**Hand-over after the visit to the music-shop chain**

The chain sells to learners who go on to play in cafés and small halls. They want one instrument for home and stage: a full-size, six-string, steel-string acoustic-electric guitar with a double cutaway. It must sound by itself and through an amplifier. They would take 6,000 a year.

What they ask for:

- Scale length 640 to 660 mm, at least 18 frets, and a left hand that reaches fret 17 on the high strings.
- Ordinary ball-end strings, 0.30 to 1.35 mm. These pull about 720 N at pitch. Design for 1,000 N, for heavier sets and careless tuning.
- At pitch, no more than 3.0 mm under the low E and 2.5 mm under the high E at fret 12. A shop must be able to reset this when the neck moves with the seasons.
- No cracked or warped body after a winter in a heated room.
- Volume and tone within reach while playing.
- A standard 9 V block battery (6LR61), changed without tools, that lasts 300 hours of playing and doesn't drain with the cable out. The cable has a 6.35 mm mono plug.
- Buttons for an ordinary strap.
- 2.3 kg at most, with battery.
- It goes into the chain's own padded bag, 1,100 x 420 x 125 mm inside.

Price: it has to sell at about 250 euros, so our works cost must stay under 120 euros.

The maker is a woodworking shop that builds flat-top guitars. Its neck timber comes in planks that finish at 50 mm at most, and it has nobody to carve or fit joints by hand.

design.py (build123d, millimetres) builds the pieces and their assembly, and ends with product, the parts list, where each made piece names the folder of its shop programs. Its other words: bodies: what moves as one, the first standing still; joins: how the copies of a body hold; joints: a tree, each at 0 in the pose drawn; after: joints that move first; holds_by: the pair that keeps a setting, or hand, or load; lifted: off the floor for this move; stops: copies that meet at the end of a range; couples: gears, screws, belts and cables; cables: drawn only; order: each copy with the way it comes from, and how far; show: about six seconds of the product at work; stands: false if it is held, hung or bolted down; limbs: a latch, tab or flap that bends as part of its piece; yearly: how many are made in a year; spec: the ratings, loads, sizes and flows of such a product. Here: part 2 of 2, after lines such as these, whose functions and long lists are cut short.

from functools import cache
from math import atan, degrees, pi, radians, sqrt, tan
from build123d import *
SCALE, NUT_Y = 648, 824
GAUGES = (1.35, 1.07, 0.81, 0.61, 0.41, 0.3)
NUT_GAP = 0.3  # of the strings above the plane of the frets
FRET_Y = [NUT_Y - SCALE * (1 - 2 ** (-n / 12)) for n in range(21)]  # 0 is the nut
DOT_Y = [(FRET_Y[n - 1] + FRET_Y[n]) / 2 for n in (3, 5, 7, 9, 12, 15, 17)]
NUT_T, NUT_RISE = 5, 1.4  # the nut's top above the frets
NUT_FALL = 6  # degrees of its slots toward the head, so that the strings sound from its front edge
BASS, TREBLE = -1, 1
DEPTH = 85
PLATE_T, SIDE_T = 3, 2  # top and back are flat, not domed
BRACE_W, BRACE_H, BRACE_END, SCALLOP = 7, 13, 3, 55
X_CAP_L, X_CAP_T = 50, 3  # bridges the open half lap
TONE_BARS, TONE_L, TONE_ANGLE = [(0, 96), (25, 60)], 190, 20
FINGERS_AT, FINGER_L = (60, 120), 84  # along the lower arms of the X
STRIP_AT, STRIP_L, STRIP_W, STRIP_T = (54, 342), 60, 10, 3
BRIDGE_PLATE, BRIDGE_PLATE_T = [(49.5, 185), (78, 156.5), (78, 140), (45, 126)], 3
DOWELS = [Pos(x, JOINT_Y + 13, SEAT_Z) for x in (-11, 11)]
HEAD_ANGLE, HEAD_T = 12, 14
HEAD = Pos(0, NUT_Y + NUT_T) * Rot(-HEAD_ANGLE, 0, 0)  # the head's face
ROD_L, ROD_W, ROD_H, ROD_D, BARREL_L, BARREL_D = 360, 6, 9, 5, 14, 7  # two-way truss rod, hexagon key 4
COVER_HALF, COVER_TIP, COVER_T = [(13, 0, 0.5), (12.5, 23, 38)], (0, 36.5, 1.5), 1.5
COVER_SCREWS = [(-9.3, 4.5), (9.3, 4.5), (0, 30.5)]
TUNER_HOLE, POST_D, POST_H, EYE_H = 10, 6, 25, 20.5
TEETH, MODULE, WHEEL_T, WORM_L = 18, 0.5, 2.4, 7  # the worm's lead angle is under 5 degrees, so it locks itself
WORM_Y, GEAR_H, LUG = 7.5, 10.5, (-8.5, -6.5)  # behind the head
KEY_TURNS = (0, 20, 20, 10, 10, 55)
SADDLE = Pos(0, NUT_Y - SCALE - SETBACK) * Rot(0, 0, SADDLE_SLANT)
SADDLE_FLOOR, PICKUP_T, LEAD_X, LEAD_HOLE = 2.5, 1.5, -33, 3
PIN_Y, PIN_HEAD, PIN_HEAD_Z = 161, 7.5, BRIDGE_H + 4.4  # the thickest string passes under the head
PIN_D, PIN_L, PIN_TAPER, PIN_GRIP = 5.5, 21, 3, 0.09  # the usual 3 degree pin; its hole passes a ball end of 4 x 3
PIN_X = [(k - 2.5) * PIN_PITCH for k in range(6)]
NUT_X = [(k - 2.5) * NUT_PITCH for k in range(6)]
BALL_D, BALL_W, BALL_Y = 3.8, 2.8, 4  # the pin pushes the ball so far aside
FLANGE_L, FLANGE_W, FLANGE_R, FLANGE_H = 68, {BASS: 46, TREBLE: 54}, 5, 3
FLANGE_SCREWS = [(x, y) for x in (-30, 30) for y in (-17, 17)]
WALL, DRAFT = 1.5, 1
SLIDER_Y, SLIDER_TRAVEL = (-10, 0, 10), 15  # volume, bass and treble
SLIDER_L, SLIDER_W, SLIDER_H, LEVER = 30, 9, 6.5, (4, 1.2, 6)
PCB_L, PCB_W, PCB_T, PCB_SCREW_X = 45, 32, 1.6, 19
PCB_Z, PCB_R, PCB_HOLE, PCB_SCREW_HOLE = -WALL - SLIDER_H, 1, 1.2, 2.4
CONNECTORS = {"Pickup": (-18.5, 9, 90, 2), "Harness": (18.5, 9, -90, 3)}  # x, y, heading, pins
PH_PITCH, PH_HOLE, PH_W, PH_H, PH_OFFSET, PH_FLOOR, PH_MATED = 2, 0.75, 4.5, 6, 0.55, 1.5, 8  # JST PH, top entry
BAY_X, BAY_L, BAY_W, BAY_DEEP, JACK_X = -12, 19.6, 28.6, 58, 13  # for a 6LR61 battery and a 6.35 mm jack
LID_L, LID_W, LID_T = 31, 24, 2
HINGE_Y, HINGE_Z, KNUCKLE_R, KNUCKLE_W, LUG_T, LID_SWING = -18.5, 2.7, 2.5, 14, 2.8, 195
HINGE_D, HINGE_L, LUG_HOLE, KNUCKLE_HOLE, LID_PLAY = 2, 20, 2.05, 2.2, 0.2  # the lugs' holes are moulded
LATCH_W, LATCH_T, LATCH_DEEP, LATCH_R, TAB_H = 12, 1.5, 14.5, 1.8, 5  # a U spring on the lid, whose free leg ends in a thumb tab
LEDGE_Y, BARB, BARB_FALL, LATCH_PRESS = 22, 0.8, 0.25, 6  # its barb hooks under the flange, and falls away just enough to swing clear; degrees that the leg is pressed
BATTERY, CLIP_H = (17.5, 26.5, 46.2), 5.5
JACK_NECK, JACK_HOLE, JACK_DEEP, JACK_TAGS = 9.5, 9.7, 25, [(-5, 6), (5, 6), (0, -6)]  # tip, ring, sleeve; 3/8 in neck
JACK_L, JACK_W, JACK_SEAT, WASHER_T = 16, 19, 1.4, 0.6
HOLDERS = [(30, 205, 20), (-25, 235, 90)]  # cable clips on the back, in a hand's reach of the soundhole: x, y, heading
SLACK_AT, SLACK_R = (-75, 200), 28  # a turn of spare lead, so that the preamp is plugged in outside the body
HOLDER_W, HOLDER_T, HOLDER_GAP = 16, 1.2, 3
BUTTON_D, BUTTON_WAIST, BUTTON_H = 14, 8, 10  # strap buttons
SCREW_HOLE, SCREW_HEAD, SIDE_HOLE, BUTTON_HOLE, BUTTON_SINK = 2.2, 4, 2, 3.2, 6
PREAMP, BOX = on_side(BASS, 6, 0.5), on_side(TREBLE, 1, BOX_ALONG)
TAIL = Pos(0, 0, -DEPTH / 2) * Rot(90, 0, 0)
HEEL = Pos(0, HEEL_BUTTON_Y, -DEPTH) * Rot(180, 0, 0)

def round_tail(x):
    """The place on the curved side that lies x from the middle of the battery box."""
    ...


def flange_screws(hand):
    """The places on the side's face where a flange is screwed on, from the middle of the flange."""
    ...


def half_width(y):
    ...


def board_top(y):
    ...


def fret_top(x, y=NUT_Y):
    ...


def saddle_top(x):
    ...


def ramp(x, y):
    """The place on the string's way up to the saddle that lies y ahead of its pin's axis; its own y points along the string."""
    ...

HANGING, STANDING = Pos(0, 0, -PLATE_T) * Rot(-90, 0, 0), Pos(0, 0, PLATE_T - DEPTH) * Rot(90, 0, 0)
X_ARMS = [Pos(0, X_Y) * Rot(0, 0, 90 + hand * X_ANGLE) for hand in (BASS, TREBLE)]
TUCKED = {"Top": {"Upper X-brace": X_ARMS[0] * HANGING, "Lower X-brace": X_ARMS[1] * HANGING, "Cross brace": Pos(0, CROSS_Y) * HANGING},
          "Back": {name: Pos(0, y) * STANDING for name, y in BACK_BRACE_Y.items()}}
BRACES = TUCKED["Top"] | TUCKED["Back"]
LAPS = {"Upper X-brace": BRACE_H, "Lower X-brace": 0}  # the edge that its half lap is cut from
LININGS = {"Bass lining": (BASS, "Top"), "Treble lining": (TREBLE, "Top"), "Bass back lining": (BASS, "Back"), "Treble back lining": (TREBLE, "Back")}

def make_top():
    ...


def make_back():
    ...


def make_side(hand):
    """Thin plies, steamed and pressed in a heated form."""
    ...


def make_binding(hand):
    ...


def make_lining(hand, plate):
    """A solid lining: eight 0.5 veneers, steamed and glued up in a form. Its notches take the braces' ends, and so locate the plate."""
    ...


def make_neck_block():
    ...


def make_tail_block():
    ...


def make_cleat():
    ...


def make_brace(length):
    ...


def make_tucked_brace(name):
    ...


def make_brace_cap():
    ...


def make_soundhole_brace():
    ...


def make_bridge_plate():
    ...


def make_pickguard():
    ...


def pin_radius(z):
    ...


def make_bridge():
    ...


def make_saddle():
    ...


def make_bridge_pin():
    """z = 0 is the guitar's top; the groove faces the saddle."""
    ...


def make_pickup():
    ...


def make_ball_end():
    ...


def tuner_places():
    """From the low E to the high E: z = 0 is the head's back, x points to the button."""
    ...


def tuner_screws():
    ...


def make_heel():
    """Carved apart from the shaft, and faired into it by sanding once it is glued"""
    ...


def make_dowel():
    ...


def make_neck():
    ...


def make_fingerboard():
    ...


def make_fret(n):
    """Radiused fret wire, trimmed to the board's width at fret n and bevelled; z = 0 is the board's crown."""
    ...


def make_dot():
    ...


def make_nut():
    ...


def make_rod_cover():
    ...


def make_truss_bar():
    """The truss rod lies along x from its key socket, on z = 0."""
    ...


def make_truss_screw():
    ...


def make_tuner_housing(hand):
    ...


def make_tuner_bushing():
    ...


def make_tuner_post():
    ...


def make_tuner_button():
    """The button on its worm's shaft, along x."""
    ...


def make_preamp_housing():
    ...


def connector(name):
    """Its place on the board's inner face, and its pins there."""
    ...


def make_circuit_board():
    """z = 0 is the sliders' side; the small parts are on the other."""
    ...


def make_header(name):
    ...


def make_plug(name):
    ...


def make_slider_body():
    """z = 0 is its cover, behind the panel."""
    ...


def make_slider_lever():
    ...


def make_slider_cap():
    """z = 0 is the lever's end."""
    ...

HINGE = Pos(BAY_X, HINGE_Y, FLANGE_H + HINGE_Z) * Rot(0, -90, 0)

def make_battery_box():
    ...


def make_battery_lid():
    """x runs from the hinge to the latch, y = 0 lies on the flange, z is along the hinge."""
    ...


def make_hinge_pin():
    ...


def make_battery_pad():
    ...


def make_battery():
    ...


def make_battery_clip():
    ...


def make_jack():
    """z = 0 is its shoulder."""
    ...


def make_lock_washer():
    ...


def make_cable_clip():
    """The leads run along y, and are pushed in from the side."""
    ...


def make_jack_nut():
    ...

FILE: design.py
BUTTON_PROFILE = [(6, 0), (6, 1), (BUTTON_WAIST / 2, 3), (BUTTON_WAIST / 2, 5), (BUTTON_D / 2, 8), (BUTTON_D / 2, BUTTON_H - 1), (BUTTON_D / 2 - 1, BUTTON_H)]


def make_strap_button():
    with BuildPart() as button:
        with BuildSketch(Plane.XZ):
            Polygon((0, 0), *BUTTON_PROFILE, (0, BUTTON_H), align=None)
        revolve(axis=Axis.Z)
        with Locations((0, 0, BUTTON_H)):
            CounterSinkHole(BUTTON_HOLE / 2, BUTTON_SINK / 2, counter_sink_angle=90)
    return button.part

def cross_recess(d):
    with BuildPart() as recess:
        for angle in (0, 90):
            Box(1.1 * d, 0.25 * d, d, rotation=(0, 0, angle))
    return recess.part


def make_wood_screw(d, length):
    with BuildPart() as screw:
        with BuildSketch(Plane.XZ):
            Polygon((0, 0), (0, -length), (0.1, -length), (d / 2, 1.2 * d - length), (d / 2, -d / 2), (d, 0), align=None)
        revolve(axis=Axis.Z)
        add(cross_recess(d), mode=Mode.SUBTRACT)
    return screw.part


def make_pan_screw(length, d=2.2):
    with BuildPart() as screw:
        with BuildSketch(Plane.XZ):
            Polygon((0, 1.8), (0, -length), (0.2, -length), (d / 2, 0.8 * d - length), (d / 2, 0), (2.1, 0), (2.1, 1), (1.4, 1.8), align=None)
        revolve(axis=Axis.Z)
        with Locations((0, 0, 1.8)):
            add(cross_recess(d), mode=Mode.SUBTRACT)
    return screw.part


STAND = Pos(0, 0, BUTTON_H) * Rot(90, 0, 0)
UNDER_TOP, ON_BACK = STAND * Pos(0, 0, -PLATE_T), STAND * Pos(0, 0, PLATE_T - DEPTH)
TUNERS = [(hand, STAND * place) for hand, place in tuner_places()]
WORMS = [place * Pos(0, hand * WORM_Y, -GEAR_H / 2) * Rot(90 - 90 * hand, 0, 0) for hand, place in TUNERS]
ROD = STAND * Pos(0, NUT_Y, -ROD_H) * Rot(0, 0, -90)
ROD_AXIS = ROD * Pos(0, 0, ROD_W / 2)
PANEL, PLATE = STAND * PREAMP, STAND * BOX
PCB = PANEL * Pos(0, 0, PCB_Z) * Rot(180, 0, 0)
SLIDERS = [PANEL * Pos(0, y, -WALL) for y in SLIDER_Y]
LID = PLATE * Pos(BAY_X, 0, FLANGE_H)
CELL = LID * Pos(0, 0, -BATTERY[2])
LID_SIDEWAYS = LID * Location(Plane.YZ)
JACK = PLATE * Pos(JACK_X, 0, -JACK_SEAT)
CLIPS = [ON_BACK * Pos(x, y) * Rot(0, 0, heading) for x, y, heading in HOLDERS]
FLANGES = [PANEL * s * Pos(0, 0, FLANGE_H) for s in flange_screws(BASS)] + [PLATE * s * Pos(0, 0, FLANGE_H + 1.3) for s in flange_screws(TREBLE)]
SCREW_X = FLANGE_SCREWS[-1][0]
CLEATS = [PANEL * Pos(x, 0, -SIDE_T) for x in (-SCREW_X, SCREW_X)] + [PLATE * round_tail(x) * Pos(0, 0, -SIDE_T - 0.06) for x in (-SCREW_X, SCREW_X)]
BUTTONS = [STAND * TAIL, STAND * HEEL]
BALLS = [STAND * Pos(x, PIN_Y + BALL_Y, -PLATE_T - BRIDGE_PLATE_T - BALL_D / 2) for x in PIN_X]

if __name__ == "__main__":
    brace = lambda name: STAND * BRACES[name] * make_tucked_brace(name)
    lining = lambda name: STAND * make_lining(*LININGS[name])
    fret = lambda n: STAND * Pos(0, FRET_Y[n], board_top(FRET_Y[n])) * make_fret(n)
    assembly = Compound(children=[
        STAND * make_top(),  # Top
        ON_BACK * make_back(),  # Back
        STAND * make_side(BASS),  # Bass side
        STAND * make_side(TREBLE),  # Treble side
        *[STAND * Pos(0, 0, z) * make_binding(BASS) for z in (0, PLATE_T - DEPTH)],  # Bass binding
        *[STAND * Pos(0, 0, z) * make_binding(TREBLE) for z in (0, PLATE_T - DEPTH)],  # Treble binding
        lining("Bass lining"),  # Bass lining
        lining("Treble lining"),  # Treble lining
        lining("Bass back lining"),  # Bass back lining
        lining("Treble back lining"),  # Treble back lining
        STAND * make_neck_block(),  # Neck block
        STAND * make_tail_block(),  # Tail block
        *[place * make_cleat() for place in CLEATS],  # Cleat
        brace("Upper X-brace"),  # Upper X-brace
        brace("Lower X-brace"),  # Lower X-brace
        STAND * BRACES["Upper X-brace"] * Pos(0, BRACE_H + X_CAP_T / 2) * make_brace_cap(),  # Brace cap
        brace("Cross brace"),  # Cross brace
        *[STAND * Pos(p) * Rot(0, 0, TONE_ANGLE) * HANGING * make_brace(TONE_L) for p in TONE_BARS],  # Tone bar
        *[STAND * arm * Pos(-t, -hand * (FINGER_L + BRACE_W + 1) / 2) * Rot(0, 0, 90) * HANGING * make_brace(FINGER_L) for hand, arm in zip((BASS, TREBLE), X_ARMS) for t in FINGERS_AT],  # Finger brace
        *[UNDER_TOP * Pos(hand * STRIP_AT[0], STRIP_AT[1]) * make_soundhole_brace() for hand in (BASS, TREBLE)],  # Soundhole brace
        UNDER_TOP * make_bridge_plate(),  # Bridge plate
        brace("Lower back brace"),  # Lower back brace
        brace("Long back brace"),  # Long back brace
        brace("Short back brace"),  # Short back brace
        brace("Upper back brace"),  # Upper back brace
        STAND * make_pickguard(),  # Pickguard
        STAND * make_bridge(),  # Bridge
        STAND * SADDLE * Pos(0, 0, SADDLE_FLOOR) * make_pickup(),  # Pickup
        STAND * SADDLE * make_saddle(),  # Saddle
        *[STAND * Pos(x, PIN_Y) * make_bridge_pin() for x in PIN_X],  # Bridge pin
        *[place * make_ball_end() for place in BALLS],  # Ball end
        STAND * make_neck(),  # Neck
        STAND * make_heel(),  # Heel
        *[STAND * place * make_dowel() for place in DOWELS],  # Dowel
        ROD * make_truss_bar(),  # Truss rod bar
        ROD_AXIS * make_truss_screw(),  # Truss rod
        STAND * make_fingerboard(),  # Fingerboard
        fret(1),  # Fret 1
        fret(2),  # Fret 2
        fret(3),  # Fret 3
        fret(4),  # Fret 4
        fret(5),  # Fret 5
        fret(6),  # Fret 6
        fret(7),  # Fret 7
        fret(8),  # Fret 8
        fret(9),  # Fret 9
        fret(10),  # Fret 10
        fret(11),  # Fret 11
        fret(12),  # Fret 12
        fret(13),  # Fret 13
        fret(14),  # Fret 14
        fret(15),  # Fret 15
        fret(16),  # Fret 16
        fret(17),  # Fret 17
        fret(18),  # Fret 18
        fret(19),  # Fret 19
        fret(20),  # Fret 20
        *[STAND * Pos(0, y, board_top(y)) * make_dot() for y in DOT_Y],  # Dot
        STAND * Pos(0, NUT_Y + NUT_T / 2) * make_nut(),  # Nut
        STAND * HEAD * make_rod_cover(),  # Rod cover
        *[STAND * HEAD * Pos(x, y, COVER_T) * make_wood_screw(2, 8) for x, y in COVER_SCREWS],  # Cover screw
        *[place * make_tuner_housing(BASS) for _, place in TUNERS[:3]],  # Bass tuner
        *[place * make_tuner_housing(TREBLE) for _, place in TUNERS[3:]],  # Treble tuner
        *[place * Pos(0, 0, HEAD_T) * make_tuner_bushing() for _, place in TUNERS],  # Tuner bushing
        *[place * Rot(0, 0, hand * turn / TEETH) * make_tuner_post() for (hand, place), turn in zip(TUNERS, KEY_TURNS)],  # Tuner post
        *[place * Rot(turn, 0, 0) * make_tuner_button() for place, turn in zip(WORMS, KEY_TURNS)],  # Tuner button
        *[STAND * place * Pos(0, 0, 2.5) * make_pan_screw(9.5) for place in tuner_screws()],  # Tuner screw
        PANEL * make_preamp_housing(),  # Preamp housing
        PCB * make_circuit_board(),  # Circuit board
        *[PCB * Pos(x, 0, PCB_T) * make_pan_screw(6.5) for x in (-PCB_SCREW_X, PCB_SCREW_X)],  # Board screw
        PCB * connector("Pickup")[0] * make_header("Pickup"),  # Pickup header
        PCB * connector("Pickup")[0] * make_plug("Pickup"),  # Pickup plug
        PCB * connector("Harness")[0] * make_header("Harness"),  # Harness header
        PCB * connector("Harness")[0] * make_plug("Harness"),  # Harness plug

        *[place * make_slider_body() for place in SLIDERS],  # Slide potentiometer
        *[place * make_slider_lever() for place in SLIDERS],  # Slider lever
        *[place * Pos(0, 0, LEVER[2]) * make_slider_cap() for place in SLIDERS],  # Slider cap
        PLATE * make_battery_box(),  # Battery box
        LID_SIDEWAYS * make_battery_lid(),  # Battery lid
        PLATE * HINGE * Pos(0, 0, -HINGE_L / 2) * make_hinge_pin(),  # Hinge pin
        LID * Pos(0, 0, -BAY_DEEP) * make_battery_pad(),  # Battery pad
        CELL * make_battery(),  # Battery
        CELL * make_battery_clip(),  # Battery clip
        JACK * make_jack(),  # Jack socket
        PLATE * Pos(JACK_X, 0, FLANGE_H) * make_lock_washer(),  # Lock washer
        PLATE * Pos(JACK_X, 0, FLANGE_H + WASHER_T) * make_jack_nut(),  # Jack nut
        *[place * make_cable_clip() for place in CLIPS],  # Cable clip
        *[place * make_wood_screw(2, 12) for place in FLANGES],  # Flange screw
        *[place * make_strap_button() for place in BUTTONS],  # Strap button
        *[place * Pos(0, 0, BUTTON_H) * make_wood_screw(3, 25) for place in BUTTONS],  # Button screw
    ])


def at(place, x=0, y=0, z=0):
    return list((place * Pos(x, y, z)).position)


def way(place, x=0, y=0, z=0):
    return list(((place * Pos(x, y, z)).position - place.position).normalized())


def copies(name, count):
    return [f"{name}-{k + 1}" for k in range(count)]


def made(name, material, finish, **more):
    return {name: {"folder": name.lower().replace(" ", "_").replace("-", "_"), "material": material, "finish": finish, **more}}


def bought(name, what, material, finish, grams, **more):
    return {name: {"bought": what, "material": material, "finish": finish, "grams": grams, **more}}


def thread(male, d, pitch, start, end):
    return [{"male": male, "d": d, "pitch": pitch, "from": start, "to": end}]


def put(names, place=STAND, z=1, travel=30):
    return {"put": [names] if isinstance(names, str) else names, "from": way(place, z=z), "travel": travel}


def cable(d, finish, points):
    """A lead or string through (point, direction) pairs."""
    return {"d": d, "finish": finish, "through": [["guitar", point, direction] for point, direction in points]}


def string(k):
    """From the ball end up the pin's groove and the ramp, over saddle and nut, round the post and through its eye."""
    (hand, post), d, x = TUNERS[k], GAUGES[k], PIN_X[k]
    r, finish = d / 2, "bronze" if k < 4 else "steel"
    coil, nut = POST_D / 2 - 0.55 + r, fret_top(NUT_X[k]) + NUT_GAP + r
    spans = [at(BALLS[k]), at(STAND, x, PIN_Y + pin_radius(0) - r, -PLATE_T - BRIDGE_PLATE_T - r), at(STAND * ramp(x, PIN_D / 2 - r / 2), z=r),
             at(STAND * SADDLE, x, 0, saddle_top(x) + r), at(STAND, NUT_X[k], NUT_Y, nut),
             at(STAND, NUT_X[k], NUT_Y + NUT_T - 1, nut - (NUT_T - 1) * tan(radians(NUT_FALL))), at(post, -coil, 0, EYE_H - 1.5)]
    lines = [cable(d, finish, [(p, list((Vector(b) - Vector(a)).normalized())) for p in (a, b)]) for a, b in zip(spans, spans[1:])]
    turn = [post * Rot(0, 0, -hand * 90 * q) for q in range(6)]
    return lines + [cable(d, finish, [(at(p, -coil, 0, EYE_H - 1.5 + 0.3 * q), way(p, y=hand)) for q, p in enumerate(turn)]),
                    cable(d, finish, [(at(turn[-1], u, 0, EYE_H), way(turn[-1], x=1)) for u in (-coil, POST_D / 2 + 1)])]


def contact(name, pin, above=0):
    return at(PCB * connector(name)[1][pin], z=PH_MATED + above), way(PCB, z=-1)


def tag(x, y, sense=-1):
    return at(JACK, x, y, -JACK_DEEP - 6), way(JACK, z=sense)


def clip_lead(x):
    """With a loop of slack, so that the battery comes right out."""
    return [(at(CELL, x, 13, -3), way(CELL, y=1)), (at(CELL, x, 21, -12), way(CELL, y=1, z=-4)), (at(CELL, 14, 14 + x, -50), way(CELL, x=1))]


def clipped(clip, lane):
    return [(at(clip, lane, y, HOLDER_T + HOLDER_GAP / 2), way(clip, y=1)) for y in (-HOLDER_W / 2, HOLDER_W / 2)]


def slack(lane):
    """From the last clip, once round in the air, toward the preamp."""
    turn = [STAND * Pos(*SLACK_AT, 4 * q - DEPTH / 2 - 16) * Rot(0, 0, 90 * q) for q in range(5)]
    return [*clipped(CLIPS[1], lane), *[(at(place, y=SLACK_R + lane), way(place, x=-1)) for place in turn]]


def harness(lane):
    """From the battery box over the back's braces, through both clips."""
    return [(at(STAND, lane + 45, 140, -DEPTH / 2), way(STAND, y=1)), *clipped(CLIPS[0], lane), *slack(lane)]


TUNER = "guitar tuning machines 18:1, sealed, post 25, short buttons, set of 3 + 3"
TRUSS = "two-way truss rod 360 mm, 6 x 9, hexagon key 4"
SLIDE = "slide potentiometer 15 mm, mono, 100k linear"
SOCKET = "enclosed 6.35 mm jack socket with tip, ring and sleeve, and its nut"
CELL_9V = "alkaline block battery 9 V 6LR61 with snap clip and 750 mm leads"
FRETS = [f"Fret {n}-1" for n in range(1, len(FRET_Y))]
HOUSINGS = copies("Bass tuner", 3) + copies("Treble tuner", 3)
TOP_BRACES = ["Bridge plate-1", *copies("Tone bar", 2), *copies("Finger brace", 4), *copies("Soundhole brace", 2)]
HANDS, PLATES, BLOCKS = ("Bass", "Treble"), ("Top-1", "Back-1"), ("Neck block-1", "Tail block-1")
CONTROLS = ("volume", "bass", "treble")
PICKUP_LEAD = [(at(STAND * SADDLE, LEAD_X, 0, SADDLE_FLOOR), way(STAND, z=-1)), (at(STAND * SADDLE, LEAD_X, 0, -22), way(STAND, z=-1))]
INPUT_FORK, OUTPUT_FORK = contact("Pickup", 0, 10), contact("Harness", 1, 10)  # where the screened leads' sheaths end
JACK_FORK = (at(JACK, -2.5, 0, -JACK_DEEP - 16), way(JACK, z=-1))

product = {
    "name": "Acoustic-electric guitar, double cutaway",
    "yearly": 6000,
    "pieces": {
        **made("Top", "plywood", "#d9a655 paint"),
        **made("Back", "plywood", "mahogany"),
        **made("Bass side", "plywood", "mahogany"),
        **made("Treble side", "plywood", "mahogany"),
        **made("Bass binding", "ABS", "black plastic"),
        **made("Treble binding", "ABS", "black plastic"),
        **{k: v for name in LININGS for k, v in made(name, "plywood", "pine").items()},
        **made("Neck block", "mahogany", "mahogany"),
        **made("Tail block", "mahogany", "mahogany"),
        **made("Cleat", "mahogany", "mahogany"),
        **{k: v for name in (*BRACES, "Brace cap", "Tone bar", "Finger brace", "Soundhole brace") for k, v in made(name, "spruce", "spruce").items()},
        **made("Bridge plate", "maple", "maple"),
        **made("Pickguard", "PVC", "#4a1412 plastic"),
        **made("Bridge", "maple", "#17110f paint"),
        **made("Saddle", "ABS", "#f1ecdc plastic"),
        **made("Bridge pin", "ABS", "#f1ecdc plastic"),
        **made("Neck", "mahogany", "#b4641e paint"),
        **made("Heel", "mahogany", "#b4641e paint"),
        **made("Fingerboard", "maple", "#17171a paint"),
        **made("Dot", "ABS", "white plastic"),
        **made("Nut", "ABS", "#f1ecdc plastic"),
        **made("Rod cover", "ABS", "white plastic"),
        **made("Preamp housing", "ABS", "black plastic"),
        **made("Slider cap", "ABS", "black plastic"),
        **made("Circuit board", "FR4", "green"),
        **made("Battery box", "ABS", "black plastic"),
        **made("Battery lid", "ABS", "black plastic"),
        **made("Battery pad", "foam", "black foam"),
        **made("Strap button", "brass C360", "chrome"),
        **{k: v for n in range(1, len(FRET_Y)) for k, v in bought(f"Fret {n}", f"fret wire 2 x 1.1, brass, barbed tang for 0.6 slots, trimmed to {2 * half_width(FRET_Y[n]):.1f}", "brass", "brass", 1.3).items()},
        **bought("Dowel", "wood dowel 6 x 25, beech, fluted", "beech", "beech", 0.47),
        **bought("Pickup", "under-saddle piezo pickup 70 x 2.9 x 1.5 with 450 mm screened lead", "piezo ceramic in copper foil", "copper", 3),
        **{k: v for name, (*_, pins) in CONNECTORS.items() for part, what in (("header", f"B{pins}B-PH-K"), ("plug", f"PHR-{pins} with crimp contacts"))
           for k, v in bought(f"{name} {part}", f"connector {part} JST {what}", "pa6 and brass", "white plastic", 0.2).items()},
        **bought("Ball end", "ball end of a guitar string, light set 0.30 to 1.35", "brass", "brass", 0.2),
        **bought("Truss rod bar", TRUSS, "steel", "steel", 56),
        **bought("Truss rod", TRUSS, "steel", "black steel", 55),
        **bought("Bass tuner", TUNER, "zinc alloy", "chrome", 17, threads=thread(False, 8, 0.75, [0, 0, 6], [0, 0, 0])),
        **bought("Treble tuner", TUNER, "zinc alloy", "chrome", 17, threads=thread(False, 8, 0.75, [0, 0, 6], [0, 0, 0])),
        **bought("Tuner bushing", TUNER, "brass", "chrome", 4, threads=thread(True, 8, 0.75, [0, 0, 1.5 - HEAD_T], [0, 0, 0])),
        **bought("Tuner post", TUNER, "steel", "chrome", 6),
        **bought("Tuner button", TUNER, "zinc alloy", "chrome", 9),
        **bought("Slide potentiometer", SLIDE, "zinc steel", "zinc steel", 2.5),
        **bought("Slider lever", SLIDE, "pom", "black plastic", 0.3),
        **bought("Battery", CELL_9V, "steel case with cells", "printed grey", 46),
        **bought("Battery clip", CELL_9V, "pvc", "black plastic", 3),
        **bought("Jack socket", SOCKET, "pa6 and brass", "nickel", 7, threads=thread(True, JACK_NECK, 0.794, [0, 0, 0], [0, 0, 8])),
        **bought("Jack nut", SOCKET, "brass", "nickel", 1.2, threads=thread(False, JACK_NECK, 0.794, [0, 0, 0], [0, 0, 2])),
        **bought("Lock washer", "toothed lock washer 9.7 x 14 x 0.6", "spring steel", "nickel", 0.3),
        **bought("Cable clip", "self-adhesive cable clip 16 x 16", "pa6", "black plastic", 0.5),
        **bought("Hinge pin", "knurled hinge pin 2 x 20, straight knurl 2.15 at one end", "stainless steel 303", "steel", 0.5),
        "Cover screw": {"bought": "WOOD 2x8", "finish": "nickel"},
        "Flange screw": {"bought": "WOOD 2x12", "finish": "blackened steel"},
        "Button screw": {"bought": "WOOD 3x25", "finish": "nickel"},
        "Tuner screw": {"bought": "TAPPING 2.2x9.5", "finish": "nickel"},
        "Board screw": {"bought": "TAPPING 2.2x6.5"},
    },
    "bodies": {
        "guitar": ["Top-1"],
        "truss rod": ["Truss rod-1"],
        "lid": ["Battery lid-1"],
        **{f"post {k}": [f"Tuner post-{k}"] for k in range(1, 7)},
        **{f"button {k}": [f"Tuner button-{k}"] for k in range(1, 7)},
        **{name: [f"Slider lever-{k}", f"Slider cap-{k}"] for k, name in enumerate(CONTROLS, 1)},
    },
    "joins": [
        *[[f"{hand} side-1", block, "glue"] for hand in HANDS for block in BLOCKS],
        *[[plate, other, "glue"] for plate in PLATES for other in ("Bass side-1", "Treble side-1", *BLOCKS)],
        *[[f"{name}-1", f"{other}-1", "glue"] for name, (hand, plate) in LININGS.items() for other in (plate, f"{HANDS[hand == TREBLE]} side", *TUCKED[plate])],
        *[[f"{hand} binding-{k}", other, "glue"] for hand in HANDS for k, plate in enumerate(PLATES, 1) for other in (plate, f"{hand} side-1")],
        *[[f"{name}-1", f"{plate}-1", "glue"] for plate in TUCKED for name in TUCKED[plate]],
        *[[cleat, f"{HANDS[k // 2]} side-1", "glue"] for k, cleat in enumerate(copies("Cleat", 4))],
        *[[name, "Top-1", "glue"] for name in (*TOP_BRACES, "Bridge-1", "Pickguard-1", "Fingerboard-1")],  # pickguard, pad and clips are self-adhesive
        ["Upper X-brace-1", "Lower X-brace-1", "glue"],
        *[["Brace cap-1", f"{name}-1", "glue"] for name in LAPS],
        *[[name, "Heel-1", "glue"] for name in ("Neck block-1", *copies("Dowel", 2))],
        *[[name, "Neck-1", "glue"] for name in ("Heel-1", *copies("Dowel", 2), "Neck block-1", "Fingerboard-1", "Nut-1")],
        *[[name, "Fingerboard-1", "glue"] for name in FRETS],  # each tang is pressed home into a bead of glue
        *[[name, "Fingerboard-1", "glue"] for name in copies("Dot", 7)],
        *[[name, "Bridge-1", "press"] for name in copies("Bridge pin", 6)],  # a taper, pushed in by thumb until it wedges and pulled to change a string
        ["Saddle-1", "Bridge-1", "rests"],  # it slides in its slot, and the strings press it onto the pickup
        *[[name, "Circuit board-1", "solder"] for name in (*copies("Slide potentiometer", 3), "Pickup header-1", "Harness header-1")],
        *[[f"{name} plug-1", f"{name} header-1", "press"] for name in CONNECTORS],
        *[[f"Slider cap-{k}", f"Slider lever-{k}", "press"] for k in (1, 2, 3)],
        ["Hinge pin-1", "Battery box-1", "press"],
        ["Battery pad-1", "Battery box-1", "glue"],
        *[[name, "Back-1", "glue"] for name in copies("Cable clip", 2)],
    ],
    "joints": [
        {"name": "truss rod", "type": "hinge", "on": "guitar", "moves": "truss rod", "at": at(ROD_AXIS), "axis": way(ROD_AXIS, x=1),
         "range": [-720, 720], "holds_by": ["Truss rod-1", "Truss rod bar-1"]},
        *[{"name": f"button {k}", "type": "hinge", "on": "guitar", "moves": f"button {k}", "at": at(place), "axis": way(place, x=1),
           "holds_by": [f"Tuner button-{k}", HOUSINGS[k - 1]]} for k, place in enumerate(WORMS, 1)],
        *[{"name": f"post {k}", "type": "hinge", "on": "guitar", "moves": f"post {k}", "at": at(place), "axis": way(place, z=hand),
           "holds_by": [f"Tuner post-{k}", HOUSINGS[k - 1]]} for k, (hand, place) in enumerate(TUNERS, 1)],
        *[{"name": name, "type": "slide", "on": "guitar", "moves": name, "at": at(place), "axis": way(place, x=-1), "range": [-SLIDER_TRAVEL / 2, SLIDER_TRAVEL / 2],
           "holds_by": [f"Slider lever-{k}", f"Slide potentiometer-{k}"]} for k, (name, place) in enumerate(zip(CONTROLS, SLIDERS), 1)],
        {"name": "lid", "type": "hinge", "on": "guitar", "moves": "lid", "at": at(PLATE * HINGE), "axis": way(PLATE, x=1), "range": [0, LID_SWING],
         "after": {"latch": LATCH_PRESS}, "holds_by": ["Battery lid-1", "Battery box-1"], "lifted": True},
    ],
    "limbs": [{"name": "latch", "of": "Battery lid-1", "box": [[LID_L / 2 + 1, -LATCH_DEEP - LATCH_T, -LATCH_W], [LEDGE_Y + 2, TAB_H + 1, LATCH_W]],
               "at": at(LID_SIDEWAYS, LID_L / 2 + 1, -LATCH_DEEP), "axis": way(LID_SIDEWAYS, z=1), "range": [0, LATCH_PRESS]}],
    "stops": [{"joint": name, "at": end * SLIDER_TRAVEL / 2, "between": [f"Slider lever-{k}", f"Slide potentiometer-{k}"]} for k, name in enumerate(CONTROLS, 1) for end in (-1, 1)],
    "couples": [{"follows": f"post {k}", "drive": f"button {k}", "ratio": 1 / TEETH, "between": [f"Tuner post-{k}", f"Tuner button-{k}"]} for k in range(1, 7)],
    "cables": [
        *[span for k in range(6) for span in string(k)],
        cable(2, "black rubber", [*PICKUP_LEAD, (at(STAND, 0, 215, -DEPTH / 2 - 20), way(STAND, y=1, z=-1)), *slack(2.2), INPUT_FORK]),
        *[cable(1, finish, [INPUT_FORK, contact("Pickup", pin)]) for pin, finish in enumerate(("white", "copper"))],
        cable(1.4, "red", [*clip_lead(1.2), *harness(-2), contact("Harness", 0)]),
        cable(1.4, "black", [*clip_lead(-1.2), tag(*JACK_TAGS[1], 1)]),
        cable(2, "black rubber", [JACK_FORK, *harness(0), OUTPUT_FORK]),
        *[cable(1, finish, ends) for finish, t, p in (("copper", 2, 1), ("white", 0, 2)) for ends in ([tag(*JACK_TAGS[t]), JACK_FORK], [OUTPUT_FORK, contact("Harness", p)])],
    ],
    "order": [
        put(list(BLOCKS)), put("Bass side-1", travel=100), put("Treble side-1", travel=100),
        put(["Bass lining-1", "Treble lining-1"]), put(["Bass back lining-1", "Treble back lining-1"], z=-1),
        *[put(name, place, -1, 15) for name, place in zip(copies("Cleat", 4), CLEATS)],
        {"group": "back", "steps": [put("Back-1"), put([f"{name}-1" for name in TUCKED["Back"]]), put(copies("Cable clip", 2))]}, put("@back", z=-1),
        {"group": "top", "steps": [put("Top-1"), *[put(f"{name}-1", z=-1) for name in (*TUCKED["Top"], "Brace cap")], put(TOP_BRACES, z=-1)]}, put("@top"),
        *[put(f"{hand} binding-{k}", z=z) for k, z in ((1, 1), (2, -1)) for hand in HANDS],
        {"group": "fingerboard", "steps": [put("Fingerboard-1"), put(copies("Dot", 7)), put(FRETS)]},
        {"group": "neck", "steps": [put("Heel-1"), put(copies("Dowel", 2)), put("Neck-1"), put(["Truss rod bar-1", "Truss rod-1"]), put("@fingerboard")]},
        put("@neck", travel=100), put(["Bridge-1", "Pickguard-1", "Nut-1"]),  # the guitar is sprayed between these two steps
        *[put([HOUSINGS[k - 1], f"Tuner post-{k}", f"Tuner button-{k}"], STAND * HEAD, -1, 40) for k in range(1, 7)],
        put(copies("Tuner bushing", 6), STAND * HEAD), put(copies("Tuner screw", 6), STAND * HEAD, -1),
        put("Pickup-1"), put("Saddle-1"),
        {"group": "box", "steps": [
            put("Battery box-1"), put("Jack socket-1", PLATE, -1, 70), put("Lock washer-1", PLATE), put("Jack nut-1", PLATE),
            put("Battery pad-1", PLATE, travel=70), put(["Battery-1", "Battery clip-1"], PLATE, travel=70), put("Battery lid-1", PLATE), put("Hinge pin-1", PLATE * HINGE)]},
        put("@box", PLATE, travel=70),  # wired on the bench; its harness and the pickup's lead are drawn out through the preamp's opening
        {"group": "preamp", "steps": [
            put("Circuit board-1"), put([f"{name} header-1" for name in CONNECTORS], PCB), *[put([f"Slide potentiometer-{k}", f"Slider lever-{k}"], PANEL) for k in (1, 2, 3)],
            put("Preamp housing-1", PANEL), put(copies("Board screw", 2), PANEL, -1), put(copies("Slider cap", 3), PANEL), put([f"{name} plug-1" for name in CONNECTORS], PCB)]},
        put("@preamp", PANEL),
        *[put(name, place) for name, place in zip(copies("Flange screw", 8), FLANGES)],
        *[put(f"{name}-{k}", place) for k, place in enumerate(BUTTONS, 1) for name in ("Strap button", "Button screw")],
        {"put": copies("Ball end", 6), "path": [[0, 0, -BALL_Y], [0, -30, 0]]}, put(copies("Bridge pin", 6)),
        put("Rod cover-1", STAND * HEAD), put(copies("Cover screw", 3), STAND * HEAD),
    ],
    "show": [
        *[{"move": {f"button {k}": -540, f"button {7 - k}": -540}, "seconds": 1.3} for k in (1, 2, 3)],
        {"move": {"volume": -7.5, "bass": 5, "treble": -5}, "seconds": 1}, {"move": {"volume": 7.5}, "seconds": 1},
    ],
    "stands": False,
    "spec": {"size": [370, None, 995], "volts": 9,
             "loads": [{"on": "Bridge-1", "newtons": 1000, "way": [0, 0, 1], "at": at(STAND * SADDLE, z=saddle_top(0))},
                       {"on": "Neck-1", "newtons": 1000, "way": [0, 0, -1], "at": at(STAND, 0, NUT_Y, fret_top(0) + NUT_GAP)}]},
}
